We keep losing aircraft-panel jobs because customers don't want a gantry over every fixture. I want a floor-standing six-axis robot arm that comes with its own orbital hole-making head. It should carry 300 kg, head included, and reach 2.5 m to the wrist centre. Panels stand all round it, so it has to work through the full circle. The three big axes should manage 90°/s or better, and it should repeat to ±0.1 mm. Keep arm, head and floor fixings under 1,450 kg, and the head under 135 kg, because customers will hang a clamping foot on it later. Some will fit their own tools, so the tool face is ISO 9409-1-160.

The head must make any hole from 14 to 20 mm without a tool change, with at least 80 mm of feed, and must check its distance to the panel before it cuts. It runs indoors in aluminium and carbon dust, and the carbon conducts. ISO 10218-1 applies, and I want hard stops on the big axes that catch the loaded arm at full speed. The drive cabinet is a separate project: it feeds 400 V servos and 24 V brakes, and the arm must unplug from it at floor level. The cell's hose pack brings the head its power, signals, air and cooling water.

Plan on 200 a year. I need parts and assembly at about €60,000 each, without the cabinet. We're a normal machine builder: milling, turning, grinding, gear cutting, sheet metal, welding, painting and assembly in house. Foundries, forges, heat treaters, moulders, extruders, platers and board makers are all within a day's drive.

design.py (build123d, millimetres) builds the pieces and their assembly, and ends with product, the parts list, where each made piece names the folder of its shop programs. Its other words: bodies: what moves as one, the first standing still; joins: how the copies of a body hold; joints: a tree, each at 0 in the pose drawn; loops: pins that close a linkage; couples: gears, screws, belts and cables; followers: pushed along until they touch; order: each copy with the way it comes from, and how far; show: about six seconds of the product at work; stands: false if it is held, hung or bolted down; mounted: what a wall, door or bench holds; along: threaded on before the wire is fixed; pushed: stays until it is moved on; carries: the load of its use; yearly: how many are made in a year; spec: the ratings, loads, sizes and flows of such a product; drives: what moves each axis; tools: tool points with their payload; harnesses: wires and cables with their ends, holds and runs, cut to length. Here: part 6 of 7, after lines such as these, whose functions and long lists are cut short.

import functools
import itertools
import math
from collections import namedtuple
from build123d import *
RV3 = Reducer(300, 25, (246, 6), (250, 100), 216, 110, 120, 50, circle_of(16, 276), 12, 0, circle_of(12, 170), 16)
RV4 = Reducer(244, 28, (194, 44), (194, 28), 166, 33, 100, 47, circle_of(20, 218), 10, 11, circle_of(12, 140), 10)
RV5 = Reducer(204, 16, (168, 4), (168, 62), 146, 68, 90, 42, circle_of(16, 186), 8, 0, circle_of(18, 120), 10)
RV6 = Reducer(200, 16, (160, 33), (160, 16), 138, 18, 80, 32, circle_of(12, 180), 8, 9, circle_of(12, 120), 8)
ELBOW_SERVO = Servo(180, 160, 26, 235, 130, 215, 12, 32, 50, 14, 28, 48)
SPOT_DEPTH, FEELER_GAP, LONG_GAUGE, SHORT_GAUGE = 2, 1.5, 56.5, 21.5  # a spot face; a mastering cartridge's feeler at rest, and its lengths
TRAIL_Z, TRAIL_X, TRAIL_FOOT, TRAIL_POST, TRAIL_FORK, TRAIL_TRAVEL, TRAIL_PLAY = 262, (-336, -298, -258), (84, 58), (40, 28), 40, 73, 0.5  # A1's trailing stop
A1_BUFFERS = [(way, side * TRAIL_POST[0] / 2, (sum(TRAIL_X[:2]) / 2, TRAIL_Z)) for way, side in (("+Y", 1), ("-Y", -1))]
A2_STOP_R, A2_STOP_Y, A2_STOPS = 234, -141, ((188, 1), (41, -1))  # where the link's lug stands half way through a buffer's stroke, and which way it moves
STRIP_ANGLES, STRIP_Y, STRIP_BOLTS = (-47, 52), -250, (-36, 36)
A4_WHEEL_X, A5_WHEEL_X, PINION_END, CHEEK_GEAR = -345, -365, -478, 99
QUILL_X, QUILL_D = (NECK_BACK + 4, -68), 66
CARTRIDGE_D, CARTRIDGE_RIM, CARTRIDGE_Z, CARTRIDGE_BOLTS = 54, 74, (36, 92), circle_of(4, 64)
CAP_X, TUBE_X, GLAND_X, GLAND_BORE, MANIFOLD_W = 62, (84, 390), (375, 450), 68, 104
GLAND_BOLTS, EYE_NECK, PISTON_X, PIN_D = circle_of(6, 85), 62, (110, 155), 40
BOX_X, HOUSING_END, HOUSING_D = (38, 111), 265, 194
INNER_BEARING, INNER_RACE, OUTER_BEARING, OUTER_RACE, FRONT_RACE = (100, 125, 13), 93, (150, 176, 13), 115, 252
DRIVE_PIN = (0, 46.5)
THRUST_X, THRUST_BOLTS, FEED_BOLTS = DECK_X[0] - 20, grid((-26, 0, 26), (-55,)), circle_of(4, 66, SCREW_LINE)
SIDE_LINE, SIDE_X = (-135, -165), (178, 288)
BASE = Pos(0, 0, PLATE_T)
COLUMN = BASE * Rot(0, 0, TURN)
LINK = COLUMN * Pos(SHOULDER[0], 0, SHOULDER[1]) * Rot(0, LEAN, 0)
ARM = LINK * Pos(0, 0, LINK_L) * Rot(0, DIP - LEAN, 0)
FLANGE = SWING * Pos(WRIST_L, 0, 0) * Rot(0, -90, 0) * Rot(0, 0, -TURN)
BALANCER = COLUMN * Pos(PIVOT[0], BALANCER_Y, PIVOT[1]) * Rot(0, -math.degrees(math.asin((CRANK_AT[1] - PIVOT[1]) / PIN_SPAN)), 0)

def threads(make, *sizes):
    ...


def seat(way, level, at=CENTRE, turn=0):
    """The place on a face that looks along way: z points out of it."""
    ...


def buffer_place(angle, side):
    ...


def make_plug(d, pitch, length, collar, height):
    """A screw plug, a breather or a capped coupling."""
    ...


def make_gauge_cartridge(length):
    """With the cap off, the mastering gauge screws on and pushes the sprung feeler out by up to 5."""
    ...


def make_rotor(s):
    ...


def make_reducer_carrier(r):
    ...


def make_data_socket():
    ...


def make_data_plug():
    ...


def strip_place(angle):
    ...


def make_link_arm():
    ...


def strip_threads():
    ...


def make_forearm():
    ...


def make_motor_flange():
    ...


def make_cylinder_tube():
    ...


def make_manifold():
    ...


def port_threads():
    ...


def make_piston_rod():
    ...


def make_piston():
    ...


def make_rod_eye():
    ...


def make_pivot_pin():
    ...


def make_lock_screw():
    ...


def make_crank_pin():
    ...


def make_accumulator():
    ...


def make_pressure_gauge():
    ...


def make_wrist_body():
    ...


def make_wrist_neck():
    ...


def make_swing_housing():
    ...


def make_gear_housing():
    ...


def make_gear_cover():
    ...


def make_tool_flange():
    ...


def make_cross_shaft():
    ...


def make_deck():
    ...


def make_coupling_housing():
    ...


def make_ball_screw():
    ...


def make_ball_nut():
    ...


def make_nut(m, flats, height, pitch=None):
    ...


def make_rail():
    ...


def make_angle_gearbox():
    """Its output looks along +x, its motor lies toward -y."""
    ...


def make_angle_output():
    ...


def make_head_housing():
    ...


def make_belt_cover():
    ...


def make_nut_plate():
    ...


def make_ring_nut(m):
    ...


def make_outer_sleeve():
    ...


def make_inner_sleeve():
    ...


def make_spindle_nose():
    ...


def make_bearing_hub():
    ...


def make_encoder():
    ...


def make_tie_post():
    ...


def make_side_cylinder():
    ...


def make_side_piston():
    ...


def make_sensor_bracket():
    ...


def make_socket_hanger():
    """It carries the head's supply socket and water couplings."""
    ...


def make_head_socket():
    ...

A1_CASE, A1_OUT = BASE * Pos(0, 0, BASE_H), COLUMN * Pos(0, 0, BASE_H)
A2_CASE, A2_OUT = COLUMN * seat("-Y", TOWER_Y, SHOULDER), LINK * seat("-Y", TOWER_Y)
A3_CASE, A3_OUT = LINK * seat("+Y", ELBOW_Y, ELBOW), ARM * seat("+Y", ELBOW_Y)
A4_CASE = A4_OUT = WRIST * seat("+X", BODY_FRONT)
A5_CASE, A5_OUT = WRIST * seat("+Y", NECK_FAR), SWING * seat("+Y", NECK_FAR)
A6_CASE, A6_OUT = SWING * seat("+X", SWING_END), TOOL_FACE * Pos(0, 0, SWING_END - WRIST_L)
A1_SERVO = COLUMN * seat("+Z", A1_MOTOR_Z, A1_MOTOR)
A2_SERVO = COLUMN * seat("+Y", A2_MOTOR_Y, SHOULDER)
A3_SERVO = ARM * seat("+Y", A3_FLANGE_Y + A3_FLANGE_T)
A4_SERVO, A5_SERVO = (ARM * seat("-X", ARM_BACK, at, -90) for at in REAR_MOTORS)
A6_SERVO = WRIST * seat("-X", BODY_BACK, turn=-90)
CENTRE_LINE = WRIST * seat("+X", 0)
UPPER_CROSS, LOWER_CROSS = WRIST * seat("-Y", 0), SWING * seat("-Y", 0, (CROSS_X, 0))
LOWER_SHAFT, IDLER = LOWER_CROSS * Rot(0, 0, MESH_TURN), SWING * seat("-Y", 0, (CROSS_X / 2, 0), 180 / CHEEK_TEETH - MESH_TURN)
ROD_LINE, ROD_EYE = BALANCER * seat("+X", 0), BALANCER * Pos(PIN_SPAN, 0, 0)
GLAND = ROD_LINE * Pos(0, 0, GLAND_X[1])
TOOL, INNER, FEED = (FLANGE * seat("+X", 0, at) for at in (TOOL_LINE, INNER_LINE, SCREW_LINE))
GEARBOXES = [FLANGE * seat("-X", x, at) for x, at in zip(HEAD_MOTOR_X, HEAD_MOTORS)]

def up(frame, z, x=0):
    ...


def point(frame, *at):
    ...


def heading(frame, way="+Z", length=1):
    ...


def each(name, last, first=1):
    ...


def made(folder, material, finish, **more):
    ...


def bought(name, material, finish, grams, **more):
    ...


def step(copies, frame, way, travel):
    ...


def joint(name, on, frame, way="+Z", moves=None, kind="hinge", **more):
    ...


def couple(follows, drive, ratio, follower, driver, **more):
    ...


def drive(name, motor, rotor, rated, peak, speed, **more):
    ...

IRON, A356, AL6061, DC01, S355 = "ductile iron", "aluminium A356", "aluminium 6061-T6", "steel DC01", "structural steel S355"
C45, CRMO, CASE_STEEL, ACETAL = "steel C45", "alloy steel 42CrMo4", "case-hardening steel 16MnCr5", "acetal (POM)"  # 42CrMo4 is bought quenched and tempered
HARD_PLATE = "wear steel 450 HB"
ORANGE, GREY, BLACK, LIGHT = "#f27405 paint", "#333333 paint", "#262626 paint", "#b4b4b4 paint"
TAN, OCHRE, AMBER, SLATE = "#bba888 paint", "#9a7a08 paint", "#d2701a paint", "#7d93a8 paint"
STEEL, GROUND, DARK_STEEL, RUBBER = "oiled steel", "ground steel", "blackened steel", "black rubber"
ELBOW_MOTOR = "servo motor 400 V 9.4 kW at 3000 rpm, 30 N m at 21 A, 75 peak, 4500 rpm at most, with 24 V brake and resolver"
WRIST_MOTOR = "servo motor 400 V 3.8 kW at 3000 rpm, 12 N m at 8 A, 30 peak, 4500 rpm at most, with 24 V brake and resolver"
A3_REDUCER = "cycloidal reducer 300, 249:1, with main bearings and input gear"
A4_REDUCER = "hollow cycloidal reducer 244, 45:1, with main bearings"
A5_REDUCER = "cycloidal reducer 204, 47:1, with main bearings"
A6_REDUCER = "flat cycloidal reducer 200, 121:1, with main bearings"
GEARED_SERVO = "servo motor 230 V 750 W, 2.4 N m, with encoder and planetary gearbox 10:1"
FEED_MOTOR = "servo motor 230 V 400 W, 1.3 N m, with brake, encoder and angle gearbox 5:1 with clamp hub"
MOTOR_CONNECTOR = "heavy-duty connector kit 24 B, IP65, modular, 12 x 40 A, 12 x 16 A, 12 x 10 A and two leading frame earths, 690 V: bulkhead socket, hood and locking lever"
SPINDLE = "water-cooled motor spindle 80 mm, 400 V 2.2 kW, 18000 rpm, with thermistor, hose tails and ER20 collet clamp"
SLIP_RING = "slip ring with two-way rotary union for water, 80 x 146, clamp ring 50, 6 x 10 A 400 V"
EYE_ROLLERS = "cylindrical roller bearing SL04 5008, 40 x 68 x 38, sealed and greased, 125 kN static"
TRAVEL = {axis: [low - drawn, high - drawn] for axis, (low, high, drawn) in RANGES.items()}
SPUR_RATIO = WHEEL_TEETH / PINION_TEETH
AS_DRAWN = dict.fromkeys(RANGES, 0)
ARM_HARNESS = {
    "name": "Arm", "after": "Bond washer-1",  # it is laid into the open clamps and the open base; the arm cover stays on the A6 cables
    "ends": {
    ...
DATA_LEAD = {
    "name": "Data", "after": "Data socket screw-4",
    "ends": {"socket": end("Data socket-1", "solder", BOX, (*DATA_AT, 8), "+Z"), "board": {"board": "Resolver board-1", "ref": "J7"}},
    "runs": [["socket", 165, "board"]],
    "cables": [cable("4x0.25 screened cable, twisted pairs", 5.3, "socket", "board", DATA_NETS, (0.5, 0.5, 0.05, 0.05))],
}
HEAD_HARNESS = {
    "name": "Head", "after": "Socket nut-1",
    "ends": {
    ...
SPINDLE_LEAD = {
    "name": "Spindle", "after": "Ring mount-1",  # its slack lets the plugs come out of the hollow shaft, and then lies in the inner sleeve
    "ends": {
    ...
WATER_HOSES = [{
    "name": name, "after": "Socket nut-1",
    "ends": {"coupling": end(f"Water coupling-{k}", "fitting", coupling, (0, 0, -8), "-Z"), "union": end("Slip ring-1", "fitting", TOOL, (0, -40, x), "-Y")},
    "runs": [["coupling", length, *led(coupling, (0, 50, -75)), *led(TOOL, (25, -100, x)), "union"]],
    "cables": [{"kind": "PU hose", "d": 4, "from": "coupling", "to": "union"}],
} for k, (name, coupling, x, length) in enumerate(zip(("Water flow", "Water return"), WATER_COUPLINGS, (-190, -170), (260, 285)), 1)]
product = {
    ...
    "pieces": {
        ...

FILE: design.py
        "Long gauge cartridge": bought("mastering gauge cartridge M8 with long sprung feeler and cap", "steel", ORANGE, 35, threads=threads(make_gauge_cartridge, LONG_GAUGE)),
        "Gauge cartridge": bought("mastering gauge cartridge M8 with sprung feeler and cap", "steel", ORANGE, 25, threads=threads(make_gauge_cartridge, SHORT_GAUGE)),
        "Link arm": made("link_arm", IRON, ORANGE, threads=threads(make_link_arm) + strip_threads()),
        "Link screw": {"bought": "ISO4762 M16x55", "finish": ORANGE},
        "Lashing strip": made("lashing_strip", AL6061, "aluminium"),
        "Strip screw": {"bought": "ISO4762 M5x16"},
        "A3 end cap": bought("gearbox end cap 230 x 14, rubber-coated", "steel", "black paint", 480),
        "Small plug": bought("screw plug DIN 908 M10x1 with seal", "steel", ORANGE, 8, threads=threads(make_plug, 10, 1, 8, 14, 3)),
        "A3 reducer case": bought(A3_REDUCER, "steel", STEEL, 9360),
        "A3 main bearing": bought(A3_REDUCER, "bearing steel", GROUND, 720),
        "A3 output seal": bought(A3_REDUCER, "rubber FKM", RUBBER, 40),
        "A3 reducer carrier": bought(A3_REDUCER, "steel", STEEL, 16560, threads=threads(make_reducer_carrier, RV3)),
        "A3 cycloid disc": bought(A3_REDUCER, "bearing steel", GROUND, 3240),
        "A3 crankshaft": bought(A3_REDUCER, "steel", GROUND, 490),
        "A3 case screw": {"bought": "ISO4762 M12x45"},
        "A3 buffer": bought("polyurethane buffer sleeve 40 x 64 x 32", "polyurethane", ORANGE, 75),
        "Stop pin": made("stop_pin", CRMO, DARK_STEEL),
        "Forearm": made("forearm", A356, ORANGE, threads=threads(make_forearm)),
        "A3 pressure ring": made("a3_pressure_ring", HARD_PLATE, DARK_STEEL),
        "A3 carrier screw": {"bought": "ISO4762 M16x65"},
        "Dowel": {"bought": "ISO2338 8x20"},
        "Motor flange": made("motor_flange", AL6061, ORANGE, threads=threads(make_motor_flange)),
        "Motor flange screw": {"bought": "ISO4762 M8x25"},
        "A3 motor": bought(ELBOW_MOTOR, "aluminium", BLACK, 5520),
        "Elbow stator": bought(ELBOW_MOTOR, "electrical steel", "copper", 9660),
        "Elbow brake": bought(ELBOW_MOTOR, "steel", STEEL, 2300),
        "Elbow resolver": bought(ELBOW_MOTOR, "steel", STEEL, 200),
        "Elbow rotor": bought(ELBOW_MOTOR, "steel", GROUND, 5290, threads=threads(make_rotor, ELBOW_SERVO)),
        "A3 input gear": bought(A3_REDUCER, "steel", GROUND, 3300),
        "Long draw bolt": {"bought": "ISO4762 M10x190"},
        "Wrist neck": made("wrist_neck", IRON, ORANGE, threads=threads(make_wrist_neck)),
        "Quill": made("quill", C45, STEEL),
        "Drive tube": made("drive_tube", CRMO, STEEL),
        "Bearing 6006 inner": bought("ball bearing 6006, 30 x 55 x 13, sealed", "bearing steel", GROUND, 40),
        "Bearing 6006 outer": bought("ball bearing 6006, 30 x 55 x 13, sealed", "bearing steel", GROUND, 90),
        "Needle bearing": bought("drawn-cup needle roller bearing HK 1516, 15 x 21 x 16", "bearing steel", GROUND, 15),
        "Mitre spacer": bought("spacer sleeve 30 x 38 x 12", "steel", STEEL, 40),
        "Large shim pack": bought("shim pack 30 x 38 x 2, chosen to set the mesh", "steel", STEEL, 7),
        "Key 5x14": bought("parallel key DIN 6885 A 5 x 5 x 14", "steel", STEEL, 2.5),
        "Large mitre gear": made("large_mitre_gear", CASE_STEEL, STEEL),
        "Inner shaft": made("inner_shaft", CRMO, STEEL),
        "Coupling sleeve": made("coupling_sleeve", CRMO, STEEL),
        "Thrust washer": bought("bronze thrust washer 16 x 26 x 1.5", "bronze", "bronze", 4),
        "Needle thrust bearing": bought("needle thrust bearing AXK 1528 with two washers, 15 x 28 x 4", "bearing steel", GROUND, 11),
        "Key 5x10": bought("parallel key DIN 6885 A 5 x 5 x 10", "steel", STEEL, 1.8),
        "Small mitre gear": made("small_mitre_gear", CASE_STEEL, STEEL),
        "A4 reducer case": bought(A4_REDUCER, "steel", "black paint", 4420),
        "A4 main bearing": bought(A4_REDUCER, "bearing steel", GROUND, 340),
        "A4 output seal": bought(A4_REDUCER, "rubber FKM", RUBBER, 20),
        "A4 reducer carrier": bought(A4_REDUCER, "steel", STEEL, 7820, threads=threads(make_reducer_carrier, RV4)),
        "A4 cycloid disc": bought(A4_REDUCER, "bearing steel", GROUND, 1530),
        "A4 crankshaft": bought(A4_REDUCER, "steel", GROUND, 220),
        "A4 input gear": bought(A4_REDUCER, "steel", GROUND, 720),
        "Wrist screw": {"bought": "ISO4762 M10x190", "finish": DARK_STEEL},
        "Neck screw": {"bought": "ISO4762 M10x30", "finish": ORANGE},
        "A4 wheel": made("a4_wheel", CASE_STEEL, STEEL),
        "A5 wheel": made("a5_wheel", CASE_STEEL, STEEL),
        "Bearing 61908 inner": bought("ball bearing 61908, 40 x 62 x 12", "bearing steel", GROUND, 40),
        "Bearing 61908 outer": bought("ball bearing 61908, 40 x 62 x 12", "bearing steel", GROUND, 80),
        "Pinion needle bearing": bought("needle roller bearing NK 12/16, 12 x 19 x 16, with extra play for a tight seat", "bearing steel", GROUND, 16),
        "Wrist body": made("wrist_body", IRON, ORANGE, threads=threads(make_wrist_body)),
        "A4 case screw": {"bought": "ISO4762 M6x30", "finish": DARK_STEEL},
        "Sleeve seal": bought("rotary shaft seal 25 x 42 x 7, type A, FKM", "rubber FKM", RUBBER, 10),
        "Pinion seal": bought("rotary shaft seal 22 x 35 x 6, type A, FKM", "rubber FKM", RUBBER, 6),
        "A4 pinion shaft": made("a4_pinion_shaft", CASE_STEEL, STEEL),
        "Bearing 6203 inner": {"bought": "BEARING 6203"},
        "Bearing 6203 outer": {"bought": "BEARING 6203"},
        "A5 pinion shaft": made("a5_pinion_shaft", CASE_STEEL, STEEL),
        "Bearing keeper": bought("large washer ISO 7093 M5", "steel", STEEL, 1.5),
        "Keeper screw": {"bought": "ISO4762 M5x12"},
        "A6 motor": bought(WRIST_MOTOR, "aluminium", BLACK, 2640),
        "Wrist stator": bought(WRIST_MOTOR, "electrical steel", "copper", 4620),
        "Wrist brake": bought(WRIST_MOTOR, "steel", STEEL, 1100),
        "Wrist resolver": bought(WRIST_MOTOR, "steel", STEEL, 200),
        "Wrist rotor": bought(WRIST_MOTOR, "steel", GROUND, 2530),
        "Wrist motor screw": {"bought": "ISO4762 M8x25", "finish": DARK_STEEL},
        "Cartridge": made("cartridge", C45, STEEL),
        "Cross shaft": made("cross_shaft", CRMO, STEEL, threads=threads(make_cross_shaft)),
        "Bearing 6002 inner": {"bought": "BEARING 6002"},
        "Bearing 6002 outer": {"bought": "BEARING 6002"},
        "Small shim pack": bought("shim pack 15 x 21 x 2.5, chosen to set the mesh", "steel", STEEL, 3),
        "Gear spacer": bought("spacer sleeve 15 x 21 x 7", "steel", STEEL, 9),
        "Cartridge screw": {"bought": "ISO4762 M4x12"},
        "Cartridge O-ring": bought("O-ring 71 x 1.5, FKM 75 Shore A", "rubber FKM", RUBBER, 0.8),
        "A5 reducer case": bought(A5_REDUCER, "steel", STEEL, 2600),
        "A5 main bearing": bought(A5_REDUCER, "bearing steel", GROUND, 200),
        "A5 output seal": bought(A5_REDUCER, "rubber FKM", RUBBER, 10),
        "A5 reducer carrier": bought(A5_REDUCER, "steel", STEEL, 4600, threads=threads(make_reducer_carrier, RV5)),
        "A5 cycloid disc": bought(A5_REDUCER, "bearing steel", GROUND, 900),
        "A5 crankshaft": bought(A5_REDUCER, "steel", GROUND, 130),
        "A5 input gear": bought(A5_REDUCER, "steel", GROUND, 700),
        "A5 case screw": {"bought": "ISO4762 M8x30"},
        "Swing housing": made("swing_housing", A356, ORANGE, threads=threads(make_swing_housing)),
        "A5 pressure ring": made("a5_pressure_ring", HARD_PLATE, DARK_STEEL),
        "Swing screw": {"bought": "ISO4762 M10x30"},
        "Drum cap": made("drum_cap", AL6061, ORANGE),
        "Drum cap screw": {"bought": "ISO4762 M5x16", "finish": ORANGE},
        "A6 reducer case": bought(A6_REDUCER, "steel", DARK_STEEL, 2080),
        "A6 main bearing": bought(A6_REDUCER, "bearing steel", GROUND, 160),
        "A6 output seal": bought(A6_REDUCER, "rubber FKM", RUBBER, 10),
        "A6 reducer carrier": bought(A6_REDUCER, "steel", STEEL, 3680, threads=threads(make_reducer_carrier, RV6)),
        "A6 cycloid disc": bought(A6_REDUCER, "bearing steel", GROUND, 720),
        "A6 crankshaft": bought(A6_REDUCER, "steel", GROUND, 80),
        "A6 input gear": bought(A6_REDUCER, "steel", GROUND, 280),
        "A6 screw": {"bought": "ISO4762 M8x20"},
        "A6 end cap": bought("gearbox end cap 32 x 7, FKM on a steel cup", "rubber FKM", RUBBER, 10),
        "Tool flange": made("tool_flange", CRMO, DARK_STEEL, threads=threads(make_tool_flange)),
        "Bearing 61816 inner": bought("ball bearing 61816 C4, 80 x 100 x 10, sealed", "bearing steel", GROUND, 60),
        "Bearing 61816 outer": bought("ball bearing 61816 C4, 80 x 100 x 10, sealed", "bearing steel", GROUND, 110),
        "Gear housing": made("gear_housing", A356, ORANGE, threads=threads(make_gear_housing)),
        "Seal race": made("seal_race", C45, GROUND),
        "Cheek seal": bought("rotary shaft seal 80 x 95 x 8, type A, FKM", "rubber FKM", RUBBER, 30),
        "Gear housing screw": {"bought": "ISO4762 M8x20"},
        "Idler pin": made("idler_pin", CRMO, STEEL),
        "Cheek gear": made("cheek_gear", CASE_STEEL, STEEL),
        "End washer": bought("shaft end washer 5.3 x 22 x 2.5, hardened", "steel", STEEL, 7),
        "Cheek gear screw": {"bought": "ISO4762 M5x16"},
        "Idler gear": made("idler_gear", CASE_STEEL, STEEL),
        "Bearing 6202 inner": {"bought": "BEARING 6202"},
        "Bearing 6202 outer": {"bought": "BEARING 6202"},
        "Idler spacer": bought("spacer sleeve 15 x 21 x 4.5", "steel", STEEL, 6),
        "Gear cover": made("gear_cover", A356, ORANGE, threads=threads(make_gear_cover)),
        "Gear cover screw": {"bought": "ISO4762 M5x16", "finish": ORANGE},
        "Oil plug": bought("magnetic screw plug M14x1.5 with seal", "steel", ORANGE, 16, threads=threads(make_plug, 14, 1.5, 7, 19, 4)),
        "Connecting shaft": made("connecting_shaft", CRMO, STEEL),
        "Shaft spring": bought("wave spring 12 x 8, free length 4, 30 N at 2", "spring steel", STEEL, 0.5),
        "A4 motor": bought(WRIST_MOTOR, "aluminium", BLACK, 2640),
        "A5 motor": bought(WRIST_MOTOR, "aluminium", BLACK, 2640),
        "Manifold": made("manifold", S355, GREY, threads=threads(make_manifold) + port_threads()),
        "Cylinder tube": made("cylinder_tube", S355, GREY, threads=threads(make_cylinder_tube)),
        "Breather": bought("sintered filter breather M5", "brass", "brass", 3, threads=threads(make_plug, 5, 0.8, 5, 8, 6)),
        "Cylinder eye": made("cylinder_eye", S355, GREY),
        "Eye bearing inner": bought(EYE_ROLLERS, "bearing steel", GROUND, 170),
        "Eye bearing outer": bought(EYE_ROLLERS, "bearing steel", GROUND, 390),
        "Piston rod": made("piston_rod", CRMO, "chrome", threads=threads(make_piston_rod)),
        "Piston": made("piston", "cast iron", STEEL, threads=threads(make_piston)),
        "Piston seal": bought("piston seal 63 x 53 x 7, 400 bar", "rubber NBR", RUBBER, 8),
        "Gland": made("gland", "cast iron", GREY),
        "Gland O-ring": bought("O-ring 63 x 3, NBR 90 Shore A", "rubber NBR", RUBBER, 2),
        "Back-up ring": bought("scarf-cut back-up ring 63.2 x 68 x 1.4, 400 bar", "PTFE", "white plastic", 1.5, flexible=True),
        "Rod seal": bought("rod seal 40 x 48 x 5.8, 400 bar", "rubber NBR", RUBBER, 6),
        "Rod wiper": bought("rod wiper 40 x 48 for a groove of 4", "rubber NBR", RUBBER, 3),
        "Gland screw": {"bought": "ISO4762 M8x20"},
        "Rod boot": bought("rod boot 40 x 96 x 38", "rubber NBR", "dark grey rubber", 95),
        "Rod eye": made("rod_eye", S355, GREY, threads=threads(make_rod_eye)),
        "Accumulator": bought("diaphragm accumulator 0.75 l, 400 bar, nitrogen at 150 bar, M18x1.5", "steel", GREY, 3400, threads=threads(make_accumulator)),
        "Bursting disc": bought("bursting disc plug M14x1.5, 400 bar, with seal", "steel", DARK_STEEL, 20, threads=threads(make_plug, 14, 1.5, 11, 19, 4)),
        "Fill coupling": bought("self-closing fill coupling M14x1.5, 630 bar, with seal and cap", "steel", DARK_STEEL, 55, threads=threads(make_plug, 14, 1.5, 11, 19, 22)),
        "Pressure gauge": bought("pressure gauge 40, 0 to 400 bar, M10x1 at the back", "steel", STEEL, 90, threads=threads(make_pressure_gauge)),
        "Eye spacer": bought("spacer sleeve 40 x 50 x 10", "steel", GREY, 55),
        "Pivot pin": made("pivot_pin", CRMO, STEEL, threads=threads(make_pivot_pin)),
        "Lock screw": bought("low-head socket screw M10x50 with long dog point", "steel", ORANGE, 30, threads=threads(make_lock_screw)),
        "Crank pin": made("crank_pin", CRMO, "yellow zinc", threads=threads(make_crank_pin)),
        "Crank pin screw": {"bought": "ISO4762 M6x16", "finish": "yellow zinc"},
        "Eye cap": bought("sealing end cap 100 x 3", "steel", GREY, 60),
        "Branch clamp seat": bought("block clamp DIN 3015 for 32 mm, seat", "PP", "black plastic", 25),
        "Branch clamp cap": bought("block clamp DIN 3015 for 32 mm, cap", "PP", "black plastic", 25),
        "Connection box": made("connection_box", DC01, GREY),
        "Clinch nut M4": {"bought": "CLINCH M4"},
        "Clinch nut M3": {"bought": "CLINCH M3"},
        "Box floor": made("box_floor", DC01, GREY),
        "Box back": made("box_back", DC01, GREY),
        "Back gasket": made("back_gasket", "foam", RUBBER),
        "Earth stud": {"bought": "ISO4762 M8x20", "finish": "zinc steel"},
        "Earth washer": bought("toothed washer DIN 6798 A 8.4", "spring steel", "zinc steel", 0.8),
        "Earth nut": {"bought": "ISO4032 M8"},
        "Board standoff": {"bought": "STANDOFF M3x8"},
        "Resolver board": made("resolver_board", "FR4", "green"),
        "Board screw": {"bought": "ISO4762 M3x6"},
        "Motor socket": bought(MOTOR_CONNECTOR, "aluminium", GREY, 420),
        "Motor socket screw": {"bought": "ISO4762 M4x10"},
        "Data socket": bought("M23 flange socket, 12 pins", "zinc", LIGHT, 60, threads=threads(make_data_socket)),
        "Data socket screw": {"bought": "ISO4762 M3x8"},
        "Box screw": {"bought": "ISO4762 M6x12", "finish": DARK_STEEL},
        "Arm cover": made("arm_cover", "aluminium 5052-H32", ORANGE),
        "Power grommet": bought("rubber grommet for a 20 mm hole, 20 x 11, 3 mm panel", "rubber", RUBBER, 3),
        "Signal grommet": bought("rubber grommet for a 20 mm hole, 20 x 8, 3 mm panel", "rubber", RUBBER, 3),
        "Arm cover screw": {"bought": "ISO4762 M5x12", "finish": DARK_STEEL},
        "Lid gasket": made("lid_gasket", "foam", RUBBER),
        "Box lid": made("box_lid", DC01, LIGHT),
        "Lid screw": {"bought": "ISO4762 M4x10"},
        "Motor plug": bought(MOTOR_CONNECTOR, "aluminium", LIGHT, 650),
        "Data plug": bought("M23 plug, 12 pins", "zinc", LIGHT, 110, threads=threads(make_data_plug)),
        "Flange dowel": {"bought": "ISO2338 12x24"},
        "Adapter": made("adapter", "aluminium 7075-T6", "#45453c paint"),
        "Adapter screw": {"bought": "ISO4762 M12x20"},
        "Head housing": made("head_housing", IRON, OCHRE, threads=threads(make_head_housing)),
        "Outer sleeve": made("outer_sleeve", C45, STEEL, threads=threads(make_outer_sleeve)),
        "Inner sleeve": made("inner_sleeve", C45, STEEL, threads=threads(make_inner_sleeve)),
        "Inner preload nut": made("inner_preload_nut", C45, STEEL, threads=threads(make_ring_nut, INNER_BEARING[0])),
        "Outer preload nut": made("outer_preload_nut", C45, STEEL, threads=threads(make_ring_nut, OUTER_BEARING[0])),
        "Bearing 71820 inner": bought("angular-contact ball bearing 71820 AC, 100 x 125 x 13, sealed", "bearing steel", GROUND, 122),
        "Bearing 71820 outer": bought("angular-contact ball bearing 71820 AC, 100 x 125 x 13, sealed", "bearing steel", GROUND, 223),
        "Bearing K15013 inner": bought("thin-section angular-contact ball bearing K15013 A, 150 x 176 x 13, sealed", "bearing steel", GROUND, 187),
        "Bearing K15013 outer": bought("thin-section angular-contact ball bearing K15013 A, 150 x 176 x 13, sealed", "bearing steel", GROUND, 332),
        "Bearing cap": made("bearing_cap", AL6061, AMBER),
        "Bearing cap screw": {"bought": "ISO4762 M5x12"},
        "Clamp ring": made("clamp_ring", AL6061, "#b5ad2a paint"),
        "Clamp ring screw": {"bought": "ISO4762 M4x20"},
        "Spindle nose": made("spindle_nose", C45, AMBER, threads=threads(make_spindle_nose)),
        "Nose pin": {"bought": "ISO2338 5x24"},
        "Spindle": bought(SPINDLE, "steel", STEEL, 4600),
        "Spindle shaft": bought(SPINDLE, "steel", LIGHT, 1700),
        "Spindle screw": {"bought": "ISO4762 M5x16"},
        "Cutter": bought("carbide end mill 12 x 91 for helical milling", "carbide", "#0c7a2c paint", 105),
        "Timing belt": bought("timing belt HTD 615-5M-15", "rubber", RUBBER, 31, flexible=True),
        "Belt cover": made("belt_cover", AL6061, SLATE, threads=threads(make_belt_cover)),
        "Bearing hub": made("bearing_hub", AL6061, AMBER, threads=threads(make_bearing_hub)),
        "Hollow shaft": made("hollow_shaft", C45, STEEL),
        "Bearing 61810 inner": bought("ball bearing 61810, 50 x 65 x 7, sealed", "bearing steel", GROUND, 20),
        "Bearing 61810 outer": bought("ball bearing 61810, 50 x 65 x 7, sealed", "bearing steel", GROUND, 37),
        "Hub screw": {"bought": "ISO4762 M6x20"},
        "Offset pulley": made("offset_pulley", C45, STEEL),
        "Drive pin": {"bought": "ISO2338 8x28"},
        "Motor spacer": made("motor_spacer", AL6061, OCHRE),
        "Planetary gearbox": bought(GEARED_SERVO, "steel", "#4a4a4a paint", 2100),
        "Gearbox adapter": bought(GEARED_SERVO, "aluminium", "aluminium", 450),
        "Head servo": bought(GEARED_SERVO, "aluminium", "black paint", 3000),
        "Gearbox output": bought(GEARED_SERVO, "steel", GROUND, 250),
        "Nut plate": made("nut_plate", S355, DARK_STEEL, threads=threads(make_nut_plate)),
        "Long gearbox screw": {"bought": "ISO4762 M6x50"},
        "Small pulley": made("small_pulley", AL6061, "aluminium"),
        "Gearbox screw": {"bought": "ISO4762 M6x30"},
        "Pulley cap": made("pulley_cap", AL6061, "aluminium"),
        "Belt cover screw": {"bought": "ISO4762 M5x25"},
        "Window cover": made("window_cover", DC01, LIGHT),
        "Window screw": {"bought": "ISO4762 M4x10"},
        "Encoder": bought("hollow-shaft absolute encoder 126 x 72, bore 50 with clamp ring, 24 V", "aluminium", "#c01010 paint", 1300, threads=threads(make_encoder)),
        "Encoder hub": bought("hollow-shaft absolute encoder 126 x 72, bore 50 with clamp ring, 24 V", "steel", STEEL, 400),
        "Encoder screw": {"bought": "ISO4762 M5x30"},
        "Ring mount": made("ring_mount", AL6061, TAN),
        "Slip ring": bought(SLIP_RING, "aluminium", "black paint", 1100),
        "Slip ring rotor": bought(SLIP_RING, "brass", "brass", 1100),
        "Slip ring screw": {"bought": "ISO4762 M5x45"},
        "Tie post": bought("hexagon spacer stud 8 x 45 with M5 x 45", "steel", STEEL, 26, threads=threads(make_tie_post)),
        "P-clip": bought("rubber-lined P-clip DIN 3016, 10 x 12", "steel", STEEL, 7),
        "Clip screw": {"bought": "ISO4762 M5x10"},
        "Side cylinder": bought("twin-rod air cylinder 32 x 50, 6 bar", "aluminium", "#707070 paint", 520, threads=threads(make_side_cylinder)),
        "Side piston": bought("twin-rod air cylinder 32 x 50, 6 bar", "steel", STEEL, 170, threads=threads(make_side_piston)),
        "Cylinder bracket": made("cylinder_bracket", AL6061, "aluminium"),
        "Cylinder screw": {"bought": "ISO4762 M8x40", "finish": DARK_STEEL},
        "Sensor bracket": made("sensor_bracket", AL6061, "#0a7ac0 anodised", threads=threads(make_sensor_bracket)),
        "Yoke screw": {"bought": "ISO4762 M4x16"},
        "Laser sensor": bought("laser distance sensor 24 V, 4 to 20 mA", "aluminium", "#8a4fb0 paint", 120),
        "Sensor screw": {"bought": "ISO4762 M4x20"},
        "Bracket screw": {"bought": "ISO4762 M6x20"},
        "Rail": bought("profile rail 20 x 400, tapped from behind at a pitch of 30, with two flanged carriages", "bearing steel", GROUND, 900, threads=threads(make_rail)),
        "Carriage": bought("profile rail 20 x 400, tapped from behind at a pitch of 30, with two flanged carriages", "bearing steel", "#13801f paint", 400),
        "Carriage screw": {"bought": "ISO4762 M5x20"},
        "Ball screw": bought("ball screw and nut 16 x 5, thread 434 long, 13.5 kN", "bearing steel", GROUND, 700, threads=threads(make_ball_screw)),
        "Ball nut": bought("ball screw and nut 16 x 5, thread 434 long, 13.5 kN", "bearing steel", STEEL, 220, threads=threads(make_ball_nut)),
        "Nut screw": {"bought": "ISO4762 M5x20"},
        "Screw support": made("screw_support", AL6061, "aluminium"),
        "Bearing 6000 inner": {"bought": "BEARING 6000"},
        "Bearing 6000 outer": {"bought": "BEARING 6000"},
        "Deck": made("deck", AL6061, TAN, threads=threads(make_deck)),
        "Deck plug": bought("screw plug DIN 908 M10x1 with seal", "steel", "zinc steel", 8, threads=threads(make_plug, 10, 1, 8, 14, 3)),
        "Rail screw": {"bought": "ISO4762 M5x25"},
        "Support screw": {"bought": "ISO4762 M5x20"},
        "End strip": made("end_strip", DC01, "black paint"),
        "End strip screw": {"bought": "ISO4762 M4x10", "finish": DARK_STEEL},
        "Thrust plate": made("thrust_plate", AL6061, "#d9b310 anodised"),
        "Thrust plate screw": {"bought": "ISO4762 M6x25"},
        "Bearing 7001 inner": bought("angular-contact ball bearing 7001, 12 x 28 x 8, sealed", "bearing steel", GROUND, 7),
        "Bearing 7001 outer": bought("angular-contact ball bearing 7001, 12 x 28 x 8, sealed", "bearing steel", GROUND, 17),
        "Lock nut": bought("bearing lock nut M12x1", "steel", STEEL, 9, threads=threads(make_nut, 12, 17, 7, 1)),
        "Coupling housing": made("coupling_housing", AL6061, SLATE, threads=threads(make_coupling_housing)),
        "Angle gearbox": bought(FEED_MOTOR, "aluminium", BLACK, 1200, threads=threads(make_angle_gearbox)),
        "Feed adapter": bought(FEED_MOTOR, "aluminium", "aluminium", 200),
        "Feed servo": bought(FEED_MOTOR, "aluminium", "black paint", 1700),
        "Feed output": bought(FEED_MOTOR, "steel", GROUND, 150, threads=threads(make_angle_output)),
        "Feed clamp screw": {"bought": "ISO4762 M4x16"},
        "Feed gearbox screw": {"bought": "ISO4762 M5x55"},
        "Socket hanger": made("socket_hanger", S355, "white paint", threads=threads(make_socket_hanger)),
        "Hanger screw": {"bought": "ISO4762 M6x16"},
        "Water coupling": bought("self-closing water coupling M10x1 for 4 mm hose", "brass", LIGHT, 22, threads=threads(make_plug, 10, 1, 8, 14, 18)),
        "Head socket": bought("hybrid bulkhead socket M40, 36 x 8 A 400 V, nine of them in three screened data inserts, and two air ways", "zinc", LIGHT, 170, threads=threads(make_head_socket)),
        "Socket nut": bought("lock nut M40x1.5", "brass", LIGHT, 24, threads=threads(make_nut, 40, 46, 5, 1.5)),
        "Deck cover": made("deck_cover", "aluminium 5052-H32", LIGHT),
        "Deck cover screw": {"bought": "ISO4762 M4x10", "finish": DARK_STEEL},
        "Deck screw": {"bought": "ISO4762 M8x20", "finish": DARK_STEEL},
    },
    "bodies": {
        "base": [
            *each("Foundation plate", 4), *each("Locating pin", 4), "Base-1", "Entry frame-1", "Entry insert-1", *each("Entry screw", 4), "Cable tray-1",
            *each("Tray screw", 8), *each("Foundation washer", 8), *each("Safety washer", 8), *each("Foundation bolt", 8), "Sump seal-1", "Drain plug-1", "A1 reducer case-1",
            "A1 main bearing-1", "A1 main bearing-2", "A1 output seal-1", *each("A1 case screw", 20), "Connection box-1", *each("Clinch nut M4", 8), *each("Clinch nut M3", 4), "Box floor-1",
            "Earth stud-1", "Earth nut-1", *each("Board standoff", 4), "Resolver board-1", *each("Board screw", 4), "Motor socket-1", *each("Motor socket screw", 4), "Data socket-1",
            *each("Data socket screw", 4), *each("Box screw", 4), "Earth nut-2", "Box lid-1", *each("Lid screw", 4), "Motor plug-1", "Data plug-1",
            "Box back-1", "Back gasket-1", "Stop cover-1", *each("Stop cover screw", 12), "Bond washer-1", "Bond screw-1", "Earth washer-1", "Lid gasket-1",
        ],
        "trailing stop": ["Trailing stop-1", *each("A1 buffer", 2), *each("A1 buffer screw", 2)],
        "column": [
            "A1 reducer carrier-1", "A1 cycloid disc-1", "A1 cycloid disc-2", *each("A1 crankshaft", 3), "Cable tube-1", "Column-1", *each("Carrier screw", 17), "Input seal-1",
            "Centre clamp-1", "Centre clamp-2", *each("Centre clamp washer", 4), *each("Centre clamp screw", 4), "A1 motor-1", "Main stator-1", "Main brake-1", "Main resolver-1",
            *each("Main motor screw", 4), "A2 reducer case-1", "A2 main bearing-1", "A2 main bearing-2", "A2 output seal-1", *each("A2 case screw", 16), "Input seal-2", "Drain plug-2",
            "Drain plug-3", "A2 motor-1", "Main stator-2", "Main brake-2", "Main resolver-2", *each("Main motor screw", 8, 5), "A2 buffer-1", "A2 buffer-2", "A2 buffer screw-1",
            "A2 buffer screw-2", *each("Long gauge cartridge", 2), "Pivot pin-1", "Branch clamp seat-1", "Branch clamp cap-1", "Clamp screw-1", "Clamp screw-2", "Branch clamp seat-2",
            "Branch clamp cap-2", "Clamp screw-3", "Clamp screw-4", "Flush plug-1", "Eye bearing inner-1", "Eye spacer-1", "Lock screw-1",
        ],
        "A1 rotor": ["Main rotor-1", "A1 input gear-1", "Draw bolt-1"],
        "link": [
            "A2 reducer carrier-1", "A2 cycloid disc-1", "A2 cycloid disc-2", *each("A2 crankshaft", 3), "Link arm-1", *each("Link screw", 16), "Lashing strip-1", "Strip screw-1",
            "Strip screw-2", "Lashing strip-2", "Strip screw-3", "Strip screw-4", "A3 end cap-1", *each("Small plug", 2), "A3 reducer case-1", "A3 main bearing-1", "A3 main bearing-2",
            "A3 output seal-1", *each("A3 case screw", 16), "A3 buffer-1", "Stop pin-1", "Crank pin-1", "Branch clamp seat-3", "Branch clamp cap-3", "Clamp screw-5", "Clamp screw-6",
            "Gauge cartridge-1", "Eye bearing inner-2", *each("Crank pin screw", 3),
        ],
        "A2 rotor": ["Main rotor-2", "A2 input gear-1", "Draw bolt-2"],
        "forearm": [
            "A3 reducer carrier-1", "A3 cycloid disc-1", "A3 cycloid disc-2", *each("A3 crankshaft", 3), "Forearm-1", "Input seal-3", *each("A3 carrier screw", 12), "Motor flange-1",
            *each("Motor flange screw", 8), "A3 motor-1", "Elbow stator-1", "Elbow brake-1", "Elbow resolver-1", *each("Main motor screw", 12, 9), "Dowel-1", "A4 reducer case-1",
            "A4 main bearing-1", "A4 main bearing-2", "A4 output seal-1", *each("Wrist screw", 20), "Wrist body-1", *each("Bearing 6203 outer", 2), "Bearing keeper-1", "Bearing keeper-2",
            "Keeper screw-1", "Keeper screw-2", *each("Small plug", 4, 3), "A6 motor-1", "Wrist stator-1", "Wrist brake-1", "Wrist resolver-1", *each("Wrist motor screw", 4), "A4 motor-1",
            "Wrist stator-2", "Wrist brake-2", "Wrist resolver-2", *each("Wrist motor screw", 8, 5), "A5 motor-1", "Wrist stator-3", "Wrist brake-3", "Wrist resolver-3",
            *each("Wrist motor screw", 12, 9), "Branch clamp seat-4", "Branch clamp cap-4", "Clamp screw-7", "Clamp screw-8", "Arm cover-1", "Power grommet-1", "Signal grommet-1",
            *each("Arm cover screw", 6), "A3 pressure ring-1", *each("A4 case screw", 4), "Sleeve seal-1", *each("Pinion seal", 2), *each("Pinion needle bearing", 2), "Bearing 61908 outer-1",
        ],
        "A3 rotor": ["Elbow rotor-1", "A3 input gear-1", "Long draw bolt-1"],
        "wrist neck": [
            "Wrist neck-1", "Quill-1", "Bearing 6006 outer-1", "Bearing 6006 outer-2", "A4 reducer carrier-1", "A4 cycloid disc-1", "A4 cycloid disc-2", *each("A4 crankshaft", 3),
            *each("Neck screw", 12), "Cartridge-1", "Bearing 6002 outer-1", "Bearing 6002 outer-2", *each("Cartridge screw", 4), "A5 reducer case-1", "A5 main bearing-1", "A5 main bearing-2",
            "A5 output seal-1", *each("A5 case screw", 16), "Bearing 61816 inner-1", "Seal race-1", *each("Flush plug", 3, 2), "Gauge cartridge-2",
        ],
        "drive tube": ["Drive tube-1", "Bearing 6006 inner-1", "Bearing 6006 inner-2", "Needle bearing-1", "Large shim pack-1", "Mitre spacer-1", "Large mitre gear-1", "A5 wheel-1", "Bearing 61908 inner-1"],
        "A6 rotor": ["Inner shaft-1", "Coupling sleeve-1", "Thrust washer-1", "Needle thrust bearing-1", "Key 5x10-1", "Small mitre gear-1", "Wrist rotor-1"],
        "A4 input": ["A4 input gear-1", "Key 5x10-2", "A4 wheel-1"],
        "A4 rotor": [
            "A4 pinion shaft-1", "Bearing 6203 inner-1", "Connecting shaft-1", "Coupling sleeve-2",
            "Coupling sleeve-3", "Shaft spring-1", "Wrist rotor-2",
        ],
        "A5 rotor": [
            "A5 pinion shaft-1", "Bearing 6203 inner-2", "Connecting shaft-2", "Coupling sleeve-4",
            "Coupling sleeve-5", "Shaft spring-2", "Wrist rotor-3",
        ],
        "upper cross shaft": ["Cross shaft-1", "Bearing 6002 inner-1", "Bearing 6002 inner-2", "Small shim pack-1", "Gear spacer-1", "Key 5x10-3", "Key 5x10-4", "Small mitre gear-2", "Cheek gear-1", "End washer-1", "Cheek gear screw-1"],
        "swing frame": [
            "A5 reducer carrier-1", "A5 cycloid disc-1", "A5 cycloid disc-2", *each("A5 crankshaft", 3), "Swing housing-1", *each("Swing screw", 18), "Drum cap-1", *each("Drum cap screw", 4),
            "Cartridge-2", "Cartridge O-ring-1", "Bearing 6002 outer-3", "Bearing 6002 outer-4", *each("Cartridge screw", 8, 5), "A6 reducer case-1", "A6 main bearing-1", "A6 main bearing-2", "A6 output seal-1",
            *each("A6 screw", 12), "Bearing 61816 outer-1", "Gear housing-1", *each("Gear housing screw", 4), "Idler pin-1", "Bearing 6202 inner-1", "Gear cover-1",
            *each("Gear cover screw", 6), "Oil plug-1", "A5 pressure ring-1", *each("Flush plug", 6, 4), *each("Gauge cartridge", 4, 3), "Idler spacer-1", "Cheek seal-1",
        ],
        "A5 input": ["A5 input gear-1", "Large shim pack-2", "Large mitre gear-2"],
        "lower cross shaft": ["Cross shaft-2", "Bearing 6002 inner-3", "Bearing 6002 inner-4", "Small shim pack-2", "Gear spacer-2", "Key 5x10-5", "Key 5x10-6", "Small mitre gear-3", "Cheek gear-2", "End washer-2", "Cheek gear screw-2"],
        "flange": [
            "A6 reducer carrier-1", "A6 cycloid disc-1", "A6 cycloid disc-2", *each("A6 crankshaft", 3), "A6 end cap-1", "Tool flange-1", *each("A6 screw", 24, 13), "Flange dowel-1", "Adapter-1",
            *each("Adapter screw", 11), "Rail-1", "Rail-2", "Screw support-1", "Bearing 6000 outer-1", "Deck-1", "Deck plug-1", *each("Rail screw", 20), "Support screw-1", "Support screw-2", "End strip-1",
            *each("End strip screw", 3), "Thrust plate-1", *each("Thrust plate screw", 3), "Bearing 7001 outer-1", "Bearing 7001 outer-2", "Coupling housing-1", "Angle gearbox-1",
            "Feed adapter-1", "Feed servo-1", *each("Feed gearbox screw", 4), "Socket hanger-1", "Hanger screw-1", "Hanger screw-2", "Head socket-1", "Socket nut-1", "Deck cover-1",
            *each("Deck cover screw", 9), *each("Deck screw", 8), *each("Dowel", 3, 2), "Flush plug-7", *each("Water coupling", 2),
        ],
        "A6 input": ["A6 input gear-1", "Small shim pack-3", "Key 5x10-7", "Small mitre gear-4"],
        "idler": ["Idler gear-1", "Bearing 6202 outer-1"],
        "balancer cylinder": [
            "Manifold-1", "Cylinder tube-1", "Breather-1", "Cylinder eye-1", "Eye bearing outer-1", "Gland-1", "Gland O-ring-1", "Back-up ring-1", "Rod seal-1", *each("Gland screw", 6), "Rod boot-1",
            "Accumulator-1", "Accumulator-2", "Bursting disc-1", "Fill coupling-1", "Pressure gauge-1", "Eye cap-1", "Rod wiper-1",
        ],
        "balancer rod": ["Piston rod-1", "Piston-1", "Piston seal-1", "Rod eye-1", "Eye bearing outer-2"],
        "carriage": [
            "Head housing-1", "Bearing K15013 outer-1", "Bearing K15013 outer-2", "Bearing cap-1", *each("Bearing cap screw", 6), "Timing belt-1", "Timing belt-2", "Belt cover-1",
            "Bearing hub-1", "Bearing 61810 outer-1", "Bearing 61810 outer-2", *each("Hub screw", 4), "Motor spacer-1", "Planetary gearbox-1", "Gearbox adapter-1", "Head servo-1",
            *each("Long gearbox screw", 4), "Planetary gearbox-2", "Gearbox adapter-2", "Head servo-2", *each("Gearbox screw", 4), *each("Belt cover screw", 11), "Encoder-1",
            *each("Encoder screw", 4), "Ring mount-1", "Slip ring-1", *each("Slip ring screw", 3), "Tie post-1", "P-clip-1", "P-clip-2", "Clip screw-1", "Clip screw-2", "Side cylinder-1",
            "Cylinder bracket-1", "Cylinder screw-1", "Bracket screw-1", "Bracket screw-2", *each("Carriage", 4), *each("Carriage screw", 16), "Ball nut-1",
            *each("Nut screw", 4), *each("Nut plate", 2), "Window cover-1", *each("Window screw", 5),
        ],
        "outer sleeve": ["Outer sleeve-1", "Bearing 71820 outer-1", "Bearing 71820 outer-2", "Bearing K15013 inner-1", "Bearing K15013 inner-2", "Clamp ring-1", *each("Clamp ring screw", 6), "Outer preload nut-1"],
        "inner sleeve": ["Inner sleeve-1", "Bearing 71820 inner-1", "Bearing 71820 inner-2", "Spindle nose-1", "Nose pin-1", "Spindle-1", *each("Spindle screw", 6), "Inner preload nut-1"],
        "spindle": ["Spindle shaft-1", "Cutter-1"],
        "offset pulley": ["Hollow shaft-1", "Bearing 61810 inner-1", "Bearing 61810 inner-2", "Key 5x14-1", "Offset pulley-1", "Drive pin-1", "Encoder hub-1", "Slip ring rotor-1"],
        "offset motor": ["Gearbox output-1", "Small pulley-1", "Pulley cap-1"],
        "orbit motor": ["Gearbox output-2", "Small pulley-2"],
        "sensor slide": ["Side piston-1", "Sensor bracket-1", "Yoke screw-1", "Yoke screw-2", "Laser sensor-1", "Sensor screw-1", "Sensor screw-2"],
        "feed screw": ["Ball screw-1", "Bearing 6000 inner-1", "Bearing 7001 inner-1", "Bearing 7001 inner-2", "Lock nut-1", "Feed output-1", "Feed clamp screw-1"],
    },
    # Socket screws are class 12.9; they, and the piston rod's threads, are set with thread locker. Faces that close a gear room get flange sealant. The connection box's seams are welded tight.
    "joins": [  # keys, dowels, standoffs, clinch nuts and a bearing's standing ring are drawn size on size; their tolerance class or knurl gives the grip
        ["Locating pin-1", "Foundation plate-1", "press"], ["Locating pin-2", "Foundation plate-2", "press"], ["Locating pin-3", "Foundation plate-3", "press"],
        ["Locating pin-4", "Foundation plate-4", "press"], ["Sump seal-1", "Base-1", "press"], ["Cable tube-1", "A1 reducer carrier-1", "press"], ["Input seal-1", "Column-1", "press"],
        ["Input seal-2", "Column-1", "press"], ["A3 end cap-1", "Link arm-1", "press"], ["Stop pin-1", "Link arm-1", "press"], ["Input seal-3", "Forearm-1", "press"],
        ["Quill-1", "Wrist neck-1", "press"], ["Bearing 6006 inner-1", "Drive tube-1", "press"], ["Bearing 6006 outer-1", "Quill-1", "press"],
        ["Bearing 6006 inner-2", "Drive tube-1", "press"], ["Bearing 6006 outer-2", "Quill-1", "press"], ["Needle bearing-1", "Drive tube-1", "press"],
        ["Large mitre gear-1", "Drive tube-1", "glue"], ["Coupling sleeve-1", "Inner shaft-1", "press"], ["Key 5x10-1", "Inner shaft-1", "press"],
        ["Small mitre gear-1", "Inner shaft-1", "press"], ["A4 wheel-1", "A4 input gear-1", "press"], ["A5 wheel-1", "Drive tube-1", "glue"],
        ["Bearing 6203 inner-1", "A4 pinion shaft-1", "press"], ["Bearing 6203 outer-1", "Wrist body-1", "press"],
        ["Bearing 6203 inner-2", "A5 pinion shaft-1", "press"], ["Bearing 6203 outer-2", "Wrist body-1", "press"],

        ["Bearing 6002 inner-1", "Cross shaft-1", "press"],
        ["Bearing 6002 outer-1", "Cartridge-1", "press"], ["Bearing 6002 inner-2", "Cross shaft-1", "press"], ["Bearing 6002 outer-2", "Cartridge-1", "press"],
        ["Key 5x10-3", "Cross shaft-1", "press"], ["Key 5x10-4", "Cross shaft-1", "press"], ["Small mitre gear-2", "Cross shaft-1", "press"],
        ["Large mitre gear-2", "A5 input gear-1", "glue"], ["Bearing 6002 inner-3", "Cross shaft-2", "press"], ["Bearing 6002 outer-3", "Cartridge-2", "press"],
        ["Bearing 6002 inner-4", "Cross shaft-2", "press"], ["Bearing 6002 outer-4", "Cartridge-2", "press"], ["Key 5x10-5", "Cross shaft-2", "press"],
        ["Key 5x10-6", "Cross shaft-2", "press"], ["Small mitre gear-3", "Cross shaft-2", "press"], ["Small mitre gear-4", "A6 input gear-1", "press"],
        ["Bearing 61816 inner-1", "Wrist neck-1", "press"], ["Bearing 61816 outer-1", "Gear housing-1", "press"], ["Idler pin-1", "Gear housing-1", "press"],
        ["Cheek gear-1", "Cross shaft-1", "press"], ["Cheek gear-2", "Cross shaft-2", "press"], ["Bearing 6202 inner-1", "Idler pin-1", "press"],
        ["Bearing 6202 outer-1", "Idler gear-1", "press"], ["Coupling sleeve-2", "Connecting shaft-1", "press"], ["Coupling sleeve-3", "Connecting shaft-1", "press"],
        ["Coupling sleeve-4", "Connecting shaft-2", "press"], ["Coupling sleeve-5", "Connecting shaft-2", "press"], ["Cylinder tube-1", "Manifold-1", "weld"],
        ["Cylinder eye-1", "Cylinder tube-1", "weld"], ["Eye bearing outer-1", "Cylinder eye-1", "press"], ["Rod boot-1", "Gland-1", "press"], ["Eye bearing outer-2", "Rod eye-1", "press"],
        ["Pivot pin-1", "Column-1", "press"], ["Crank pin-1", "Link arm-1", "press"], ["Eye cap-1", "Cylinder eye-1", "press"], ["Clinch nut M4-1", "Connection box-1", "press"],
        ["Clinch nut M4-2", "Connection box-1", "press"], ["Clinch nut M4-3", "Connection box-1", "press"], ["Clinch nut M4-4", "Connection box-1", "press"],
        ["Clinch nut M4-5", "Connection box-1", "press"], ["Clinch nut M4-6", "Connection box-1", "press"], ["Clinch nut M4-7", "Connection box-1", "press"],
        ["Clinch nut M4-8", "Connection box-1", "press"], ["Clinch nut M3-1", "Connection box-1", "press"], ["Clinch nut M3-2", "Connection box-1", "press"],
        ["Clinch nut M3-3", "Connection box-1", "press"], ["Clinch nut M3-4", "Connection box-1", "press"], ["Box floor-1", "Connection box-1", "weld"],
        ["Board standoff-1", "Connection box-1", "press"], ["Board standoff-2", "Connection box-1", "press"], ["Board standoff-3", "Connection box-1", "press"],
        ["Board standoff-4", "Connection box-1", "press"], ["Flange dowel-1", "Tool flange-1", "press"], ["Bearing 71820 inner-1", "Inner sleeve-1", "press"],
        ["Bearing 71820 outer-1", "Outer sleeve-1", "press"], ["Bearing 71820 inner-2", "Inner sleeve-1", "press"], ["Bearing 71820 outer-2", "Outer sleeve-1", "press"],
        ["Bearing K15013 inner-1", "Outer sleeve-1", "press"], ["Bearing K15013 outer-1", "Head housing-1", "press"], ["Bearing K15013 inner-2", "Outer sleeve-1", "press"],
        ["Bearing K15013 outer-2", "Head housing-1", "press"], ["Spindle nose-1", "Inner sleeve-1", "press"], ["Cutter-1", "Spindle shaft-1", "clamp"],
        ["Bearing 61810 inner-1", "Hollow shaft-1", "press"], ["Bearing 61810 outer-1", "Bearing hub-1", "press"], ["Bearing 61810 inner-2", "Hollow shaft-1", "press"],
        ["Bearing 61810 outer-2", "Bearing hub-1", "press"], ["Key 5x14-1", "Hollow shaft-1", "press"], ["Offset pulley-1", "Hollow shaft-1", "press"],
        ["Drive pin-1", "Offset pulley-1", "press"], ["Small pulley-1", "Gearbox output-1", "press"], ["Small pulley-2", "Gearbox output-2", "press"],
        ["Pulley cap-1", "Small pulley-1", "press"], ["Encoder hub-1", "Hollow shaft-1", "clamp"], ["Slip ring rotor-1", "Hollow shaft-1", "clamp"],
        ["Bearing 6000 inner-1", "Ball screw-1", "press"], ["Bearing 6000 outer-1", "Screw support-1", "press"], ["Bearing 7001 inner-1", "Ball screw-1", "press"],
        ["Bearing 7001 outer-1", "Thrust plate-1", "press"], ["Bearing 7001 inner-2", "Ball screw-1", "press"], ["Bearing 7001 outer-2", "Thrust plate-1", "press"],
        ["Feed output-1", "Ball screw-1", "clamp"], ["Key 5x10-7", "A6 input gear-1", "press"], ["Key 5x10-2", "A4 input gear-1", "press"],
        ["Sleeve seal-1", "Wrist body-1", "press"], ["Pinion seal-1", "Wrist body-1", "press"], ["Pinion seal-2", "Wrist body-1", "press"], ["Eye bearing inner-1", "Pivot pin-1", "press"],
        ["Eye bearing inner-2", "Crank pin-1", "press"], ["Dowel-1", "Forearm-1", "press"], ["Dowel-2", "Deck-1", "press"], ["Dowel-3", "Deck-1", "press"],
        ["Nose pin-1", "Spindle nose-1", "press"], ["Box back-1", "Connection box-1", "weld"], ["Box back-1", "Box floor-1", "weld"], ["Back gasket-1", "Box back-1", "glue"],
        ["Bearing 61908 inner-1", "A5 wheel-1", "press"], ["Bearing 61908 outer-1", "Wrist body-1", "press"], ["Pinion needle bearing-1", "Wrist body-1", "press"],
        ["Pinion needle bearing-2", "Wrist body-1", "press"], ["Seal race-1", "Wrist neck-1", "press"], ["Cheek seal-1", "Gear housing-1", "press"], ["A6 end cap-1", "A6 reducer carrier-1", "press"],
    ],
    "joints": [
        joint("A1", "base", A1_CASE, moves="column", range=TRAVEL["A1"]),
        joint("A2", "column", A2_CASE, "-Z", "link", range=TRAVEL["A2"]),
        joint("A3", "link", A3_CASE, moves="forearm", range=TRAVEL["A3"]),
        joint("A4", "forearm", A4_CASE, moves="wrist neck", range=TRAVEL["A4"]),
        joint("A5", "wrist neck", A5_CASE, moves="swing frame", range=TRAVEL["A5"]),
        joint("A6", "swing frame", A6_CASE, moves="flange", range=TRAVEL["A6"]),
        joint("trailing stop", "base", up(BASE, TRAIL_Z, sum(TRAIL_X[:2]) / 2), "+Y", kind="slide", range=[-TRAIL_TRAVEL, TRAIL_TRAVEL]),
        joint("A1 rotor", "column", A1_SERVO),
        joint("A2 rotor", "column", A2_SERVO),
        joint("A3 rotor", "forearm", A3_SERVO),
        joint("A4 rotor", "forearm", A4_SERVO),
        joint("A5 rotor", "forearm", A5_SERVO),
        joint("A6 rotor", "wrist neck", A6_SERVO),  # its stator is on the forearm; it is counted from the neck, which turns on the same line
        joint("A4 input", "forearm", A4_CASE, "-Z"),
        joint("drive tube", "wrist neck", up(CENTRE_LINE, QUILL_X[1]), "-Z"),
        joint("A5 input", "wrist neck", A5_CASE),
        joint("upper cross shaft", "wrist neck", up(UPPER_CROSS, CARTRIDGE_Z[1])),
        joint("idler", "swing frame", up(IDLER, CHEEK_GEAR)),
        joint("lower cross shaft", "swing frame", up(LOWER_CROSS, CARTRIDGE_Z[1])),
        joint("A6 input", "swing frame", A6_CASE),
        joint("balancer cylinder", "column", BALANCER, "+Y", range=[-25, 20]),  # A2's range ends this swing, and the rod's stroke
        joint("balancer rod", "balancer cylinder", GLAND, kind="slide", range=[TUBE_X[0] + 4 - PISTON_X[0], GLAND_X[1] - 20 - PISTON_X[1]]),
        joint("feed", "flange", FEED, moves="carriage", kind="slide", range=[-5, 95]),
        joint("feed screw", "flange", up(FEED, THRUST_X)),
        joint("orbit", "carriage", up(TOOL, BOX_X[1]), moves="outer sleeve"),
        joint("offset", "outer sleeve", up(TOOL, BOX_X[0]), moves="offset pulley", range=[0, 180], after=AS_DRAWN | {"orbit": 0}),
        joint("inner sleeve", "outer sleeve", up(INNER, BOX_X[1])),
        joint("spindle", "inner sleeve", up(TOOL, HOUSING_END)),
        joint("offset motor", "carriage", GEARBOXES[0], "-Z"),
        joint("orbit motor", "carriage", GEARBOXES[1], "-Z"),
        joint("sensor slide", "carriage", FLANGE * seat("+X", SIDE_X[1], SIDE_LINE), kind="slide", range=[0, 50]),
    ],
    "followers": [{"joint": "trailing stop", "between": ["Trailing stop-1", "Column-1"], "pushed": True}],
    "loops": [
        {"between": ["balancer rod", "link"], "at": point(ROD_EYE), "axis": heading(LINK, "+Y")},
        {"between": ["inner sleeve", "offset pulley"], "type": "slot", "at": point(TOOL, *DRIVE_PIN, 72), "axis": heading(TOOL), "along": heading(TOOL, "+Y")},
    ],
    "couples": [
        couple("A1 rotor", "A1", 225, "A1 input gear-1", "A1 reducer carrier-1", unit=True),
        couple("A2 rotor", "A2", 255, "A2 input gear-1", "A2 reducer carrier-1", unit=True),
        couple("A3 rotor", "A3", 249, "A3 input gear-1", "A3 reducer carrier-1", unit=True),
        couple("A4 input", "A4", 45, "A4 input gear-1", "A4 reducer carrier-1", unit=True),
        couple("A4 rotor", "A4 input", -SPUR_RATIO, "A4 pinion shaft-1", "A4 wheel-1"),
        couple("A5 input", "A5", -47, "A5 input gear-1", "A5 reducer carrier-1", unit=True),
        couple("drive tube", "A5 input", -1, "Large mitre gear-1", "Large mitre gear-2"),
        couple("A5 rotor", "drive tube", -SPUR_RATIO, "A5 pinion shaft-1", "A5 wheel-1"),  # it follows A4 by the same ratio too
        couple("A6 input", "A6", 121, "A6 input gear-1", "A6 reducer carrier-1", unit=True),
        couple("lower cross shaft", "A6 input", -1, "Small mitre gear-3", "Small mitre gear-4"),
        couple("idler", "lower cross shaft", -1, "Idler gear-1", "Cheek gear-2"),
        couple("upper cross shaft", "idler", -1, "Cheek gear-1", "Idler gear-1"),  # it follows A5 turn for turn too
        couple("A6 rotor", "upper cross shaft", -1, "Small mitre gear-1", "Small mitre gear-2"),
        couple("feed screw", "feed", -72, "Ball screw-1", "Ball nut-1", unit=True),
        {"follows": "orbit motor", "drive": "orbit", "between": ["Small pulley-2", "Outer sleeve-1"], "belt": "Timing belt-1"},
        {"follows": "offset motor", "drive": "offset", "between": ["Small pulley-1", "Offset pulley-1"], "belt": "Timing belt-2"},
    ],
    "drives": [  # motor torque x ratio x 0.85, less where a reducer, the feed's thrust bearings or a belt (535 N) sets the limit
        drive("A1", "Main stator-1", "Main rotor-1", 6100, 15000, 105, brake=True),
        drive("A2", "Main stator-2", "Main rotor-2", 6900, 17000, 101, brake=True),  # with the counterbalance it holds 5.1 kN m at full reach, and 6 at most, leaning right back
        drive("A3", "Elbow stator-1", "Elbow rotor-1", 6300, 11500, 107, brake=True),
        drive("A4", "Wrist stator-2", "Wrist rotor-2", 1900, 4500, 122, brake=True),
        drive("A5", "Wrist stator-3", "Wrist rotor-3", 1950, 4500, 113, brake=True) | {"with": "A4"},
        drive("A6", "Wrist stator-1", "Wrist rotor-1", 1100, 2500, 175, brake=True) | {"with": "A5"},  # and with A4
        drive("feed", "Angle gearbox-1", "Feed output-1", 3000, 5000, 50, brake=True),
        drive("orbit", "Planetary gearbox-2", "Gearbox output-2", 30, 38, 600),
        drive("offset", "Planetary gearbox-1", "Gearbox output-1", 30, 38, 600) | {"with": "orbit"},
        drive("spindle", "Spindle-1", "Spindle shaft-1", 1.15, 2.3, 108000),
        drive("sensor slide", "Side cylinder-1", "Side piston-1", 400, 480, 200),
    ],
    "tools": [{"on": "Tool flange-1", "at": point(FLANGE), "payload_kg": 300}],  # the head counts toward this load
    "harnesses": [ARM_HARNESS, DATA_LEAD, HEAD_HARNESS, SPINDLE_LEAD, *WATER_HOSES],
    "order": [  # the wrist screws are dropped into the A4 reducer on the bench, and tightened when the wrist goes on
        {"put": each("Foundation plate", 4)},
        step(each("Locating pin", 4), BASE, "+Z", 30),
        {"group": "arm", "steps": [  # on trestles, so that the base stays open below until the harness is in
            {"put": ["Base-1"]},
            {"group": "trailing stop", "steps": [
                {"put": ["Trailing stop-1"]},
                *[step([f"{name}-{k}"], BASE, way, 80) for k, (way, _, _) in enumerate(A1_BUFFERS, 1) for name in ("A1 buffer", "A1 buffer screw")],
            ]},
            step(["@trailing stop"], BASE, "-X", 100),
            step(["Stop cover-1"], BASE, "-X", 30),
            step(each("Stop cover screw", 12), BASE, "-X", 27),
            step(["Sump seal-1"], BASE, "+Z", 40),
            step(["Drain plug-1"], BASE, "+X", 16),
            step(["A1 reducer case-1", "A1 main bearing-1", "A1 main bearing-2", "A1 output seal-1", "A1 reducer carrier-1", "A1 cycloid disc-1", "A1 cycloid disc-2", *each("A1 crankshaft", 3)], A1_CASE, "+Z", 120),
            step(each("A1 case screw", 20), A1_CASE, "+Z", 52),
            step(["Cable tube-1"], COLUMN, "+Z", 160),
            step(["Column-1"], COLUMN, "+Z", 200),
            step(each("Carrier screw", 17), COLUMN, "+Z", 57),
            step(["Input seal-1"], COLUMN, "+Z", 30),
            step(["Flush plug-1"], COLUMN, "+Z", 12),
            {"group": "A1 drive", "steps": [
                {"put": ["A1 motor-1", "Main stator-1", "Main brake-1", "Main resolver-1", "Main rotor-1"]},
                step(["A1 input gear-1"], A1_SERVO, "-Z", 50),
                step(["Draw bolt-1"], A1_SERVO, "-Z", 32),
            ]},
            step(["@A1 drive"], A1_SERVO, "+Z", 330),
            step(each("Main motor screw", 4), A1_SERVO, "+Z", 32),
            step(["A2 reducer case-1", "A2 main bearing-1", "A2 main bearing-2", "A2 output seal-1", "A2 reducer carrier-1", "A2 cycloid disc-1", "A2 cycloid disc-2", *each("A2 crankshaft", 3)], A2_CASE, "+Z", 250),
            step(each("A2 case screw", 16), A2_CASE, "+Z", 42),
            step(["Input seal-2"], COLUMN, "+Y", 30),
            step(["Drain plug-2", "Drain plug-3"], COLUMN, "+Y", 16),
            {"group": "A2 drive", "steps": [
                {"put": ["A2 motor-1", "Main stator-2", "Main brake-2", "Main resolver-2", "Main rotor-2"]},
                step(["A2 input gear-1"], A2_SERVO, "-Z", 50),
                step(["Draw bolt-2"], A2_SERVO, "-Z", 32),
            ]},
            step(["@A2 drive"], A2_SERVO, "+Z", 160),
            step(each("Main motor screw", 8, 5), A2_SERVO, "+Z", 32),
            *[step([f"{name}-{k}"], COLUMN * buffer_place(*stop), "+Z", 80) for k, stop in enumerate(A2_STOPS, 1) for name in ("A2 buffer", "A2 buffer screw")],
            step(["Long gauge cartridge-1"], COLUMN, "+Z", 60),
            step(["Long gauge cartridge-2"], COLUMN, "+Y", 60),
            step(["Link arm-1"], LINK, "-Y", 120),
            step(each("Link screw", 16), LINK, "-Y", 57),
            step(["Lashing strip-1"], LINK * strip_place(STRIP_ANGLES[0]), "+Z", 20),
            step(["Strip screw-1", "Strip screw-2"], LINK * strip_place(STRIP_ANGLES[0]), "+Z", 18),
            step(["Lashing strip-2"], LINK * strip_place(STRIP_ANGLES[1]), "+Z", 20),
            step(["Strip screw-3", "Strip screw-4"], LINK * strip_place(STRIP_ANGLES[1]), "+Z", 18),
            step(["A3 end cap-1"], LINK, "+Y", 40),
            step(each("Small plug", 2), LINK, "+X", 12),
            step(["Gauge cartridge-1"], LINK, "-Y", 25),
            step(["A3 reducer case-1", "A3 main bearing-1", "A3 main bearing-2", "A3 output seal-1", "A3 reducer carrier-1", "A3 cycloid disc-1", "A3 cycloid disc-2", *each("A3 crankshaft", 3)], A3_CASE, "+Z", 60),
            step(each("A3 case screw", 16), A3_CASE, "+Z", 47),
            step(["A3 buffer-1"], LINK, "+Y", 40),
            step(["Stop pin-1"], LINK, "+Y", 80),
            {"group": "forearm housing", "steps": [
                {"put": ["Forearm-1"]},
                step(["Input seal-3"], ARM, "-Y", 30),
            ]},
            step(["@forearm housing"], ARM, "+Y", 270),
            step(["A3 pressure ring-1"], ARM, "+Y", 200),
            step(each("A3 carrier screw", 12), ARM, "+Y", 67),
            step(["Motor flange-1"], ARM, "+Y", 100),
            step(each("Motor flange screw", 8), ARM, "+Y", 27),
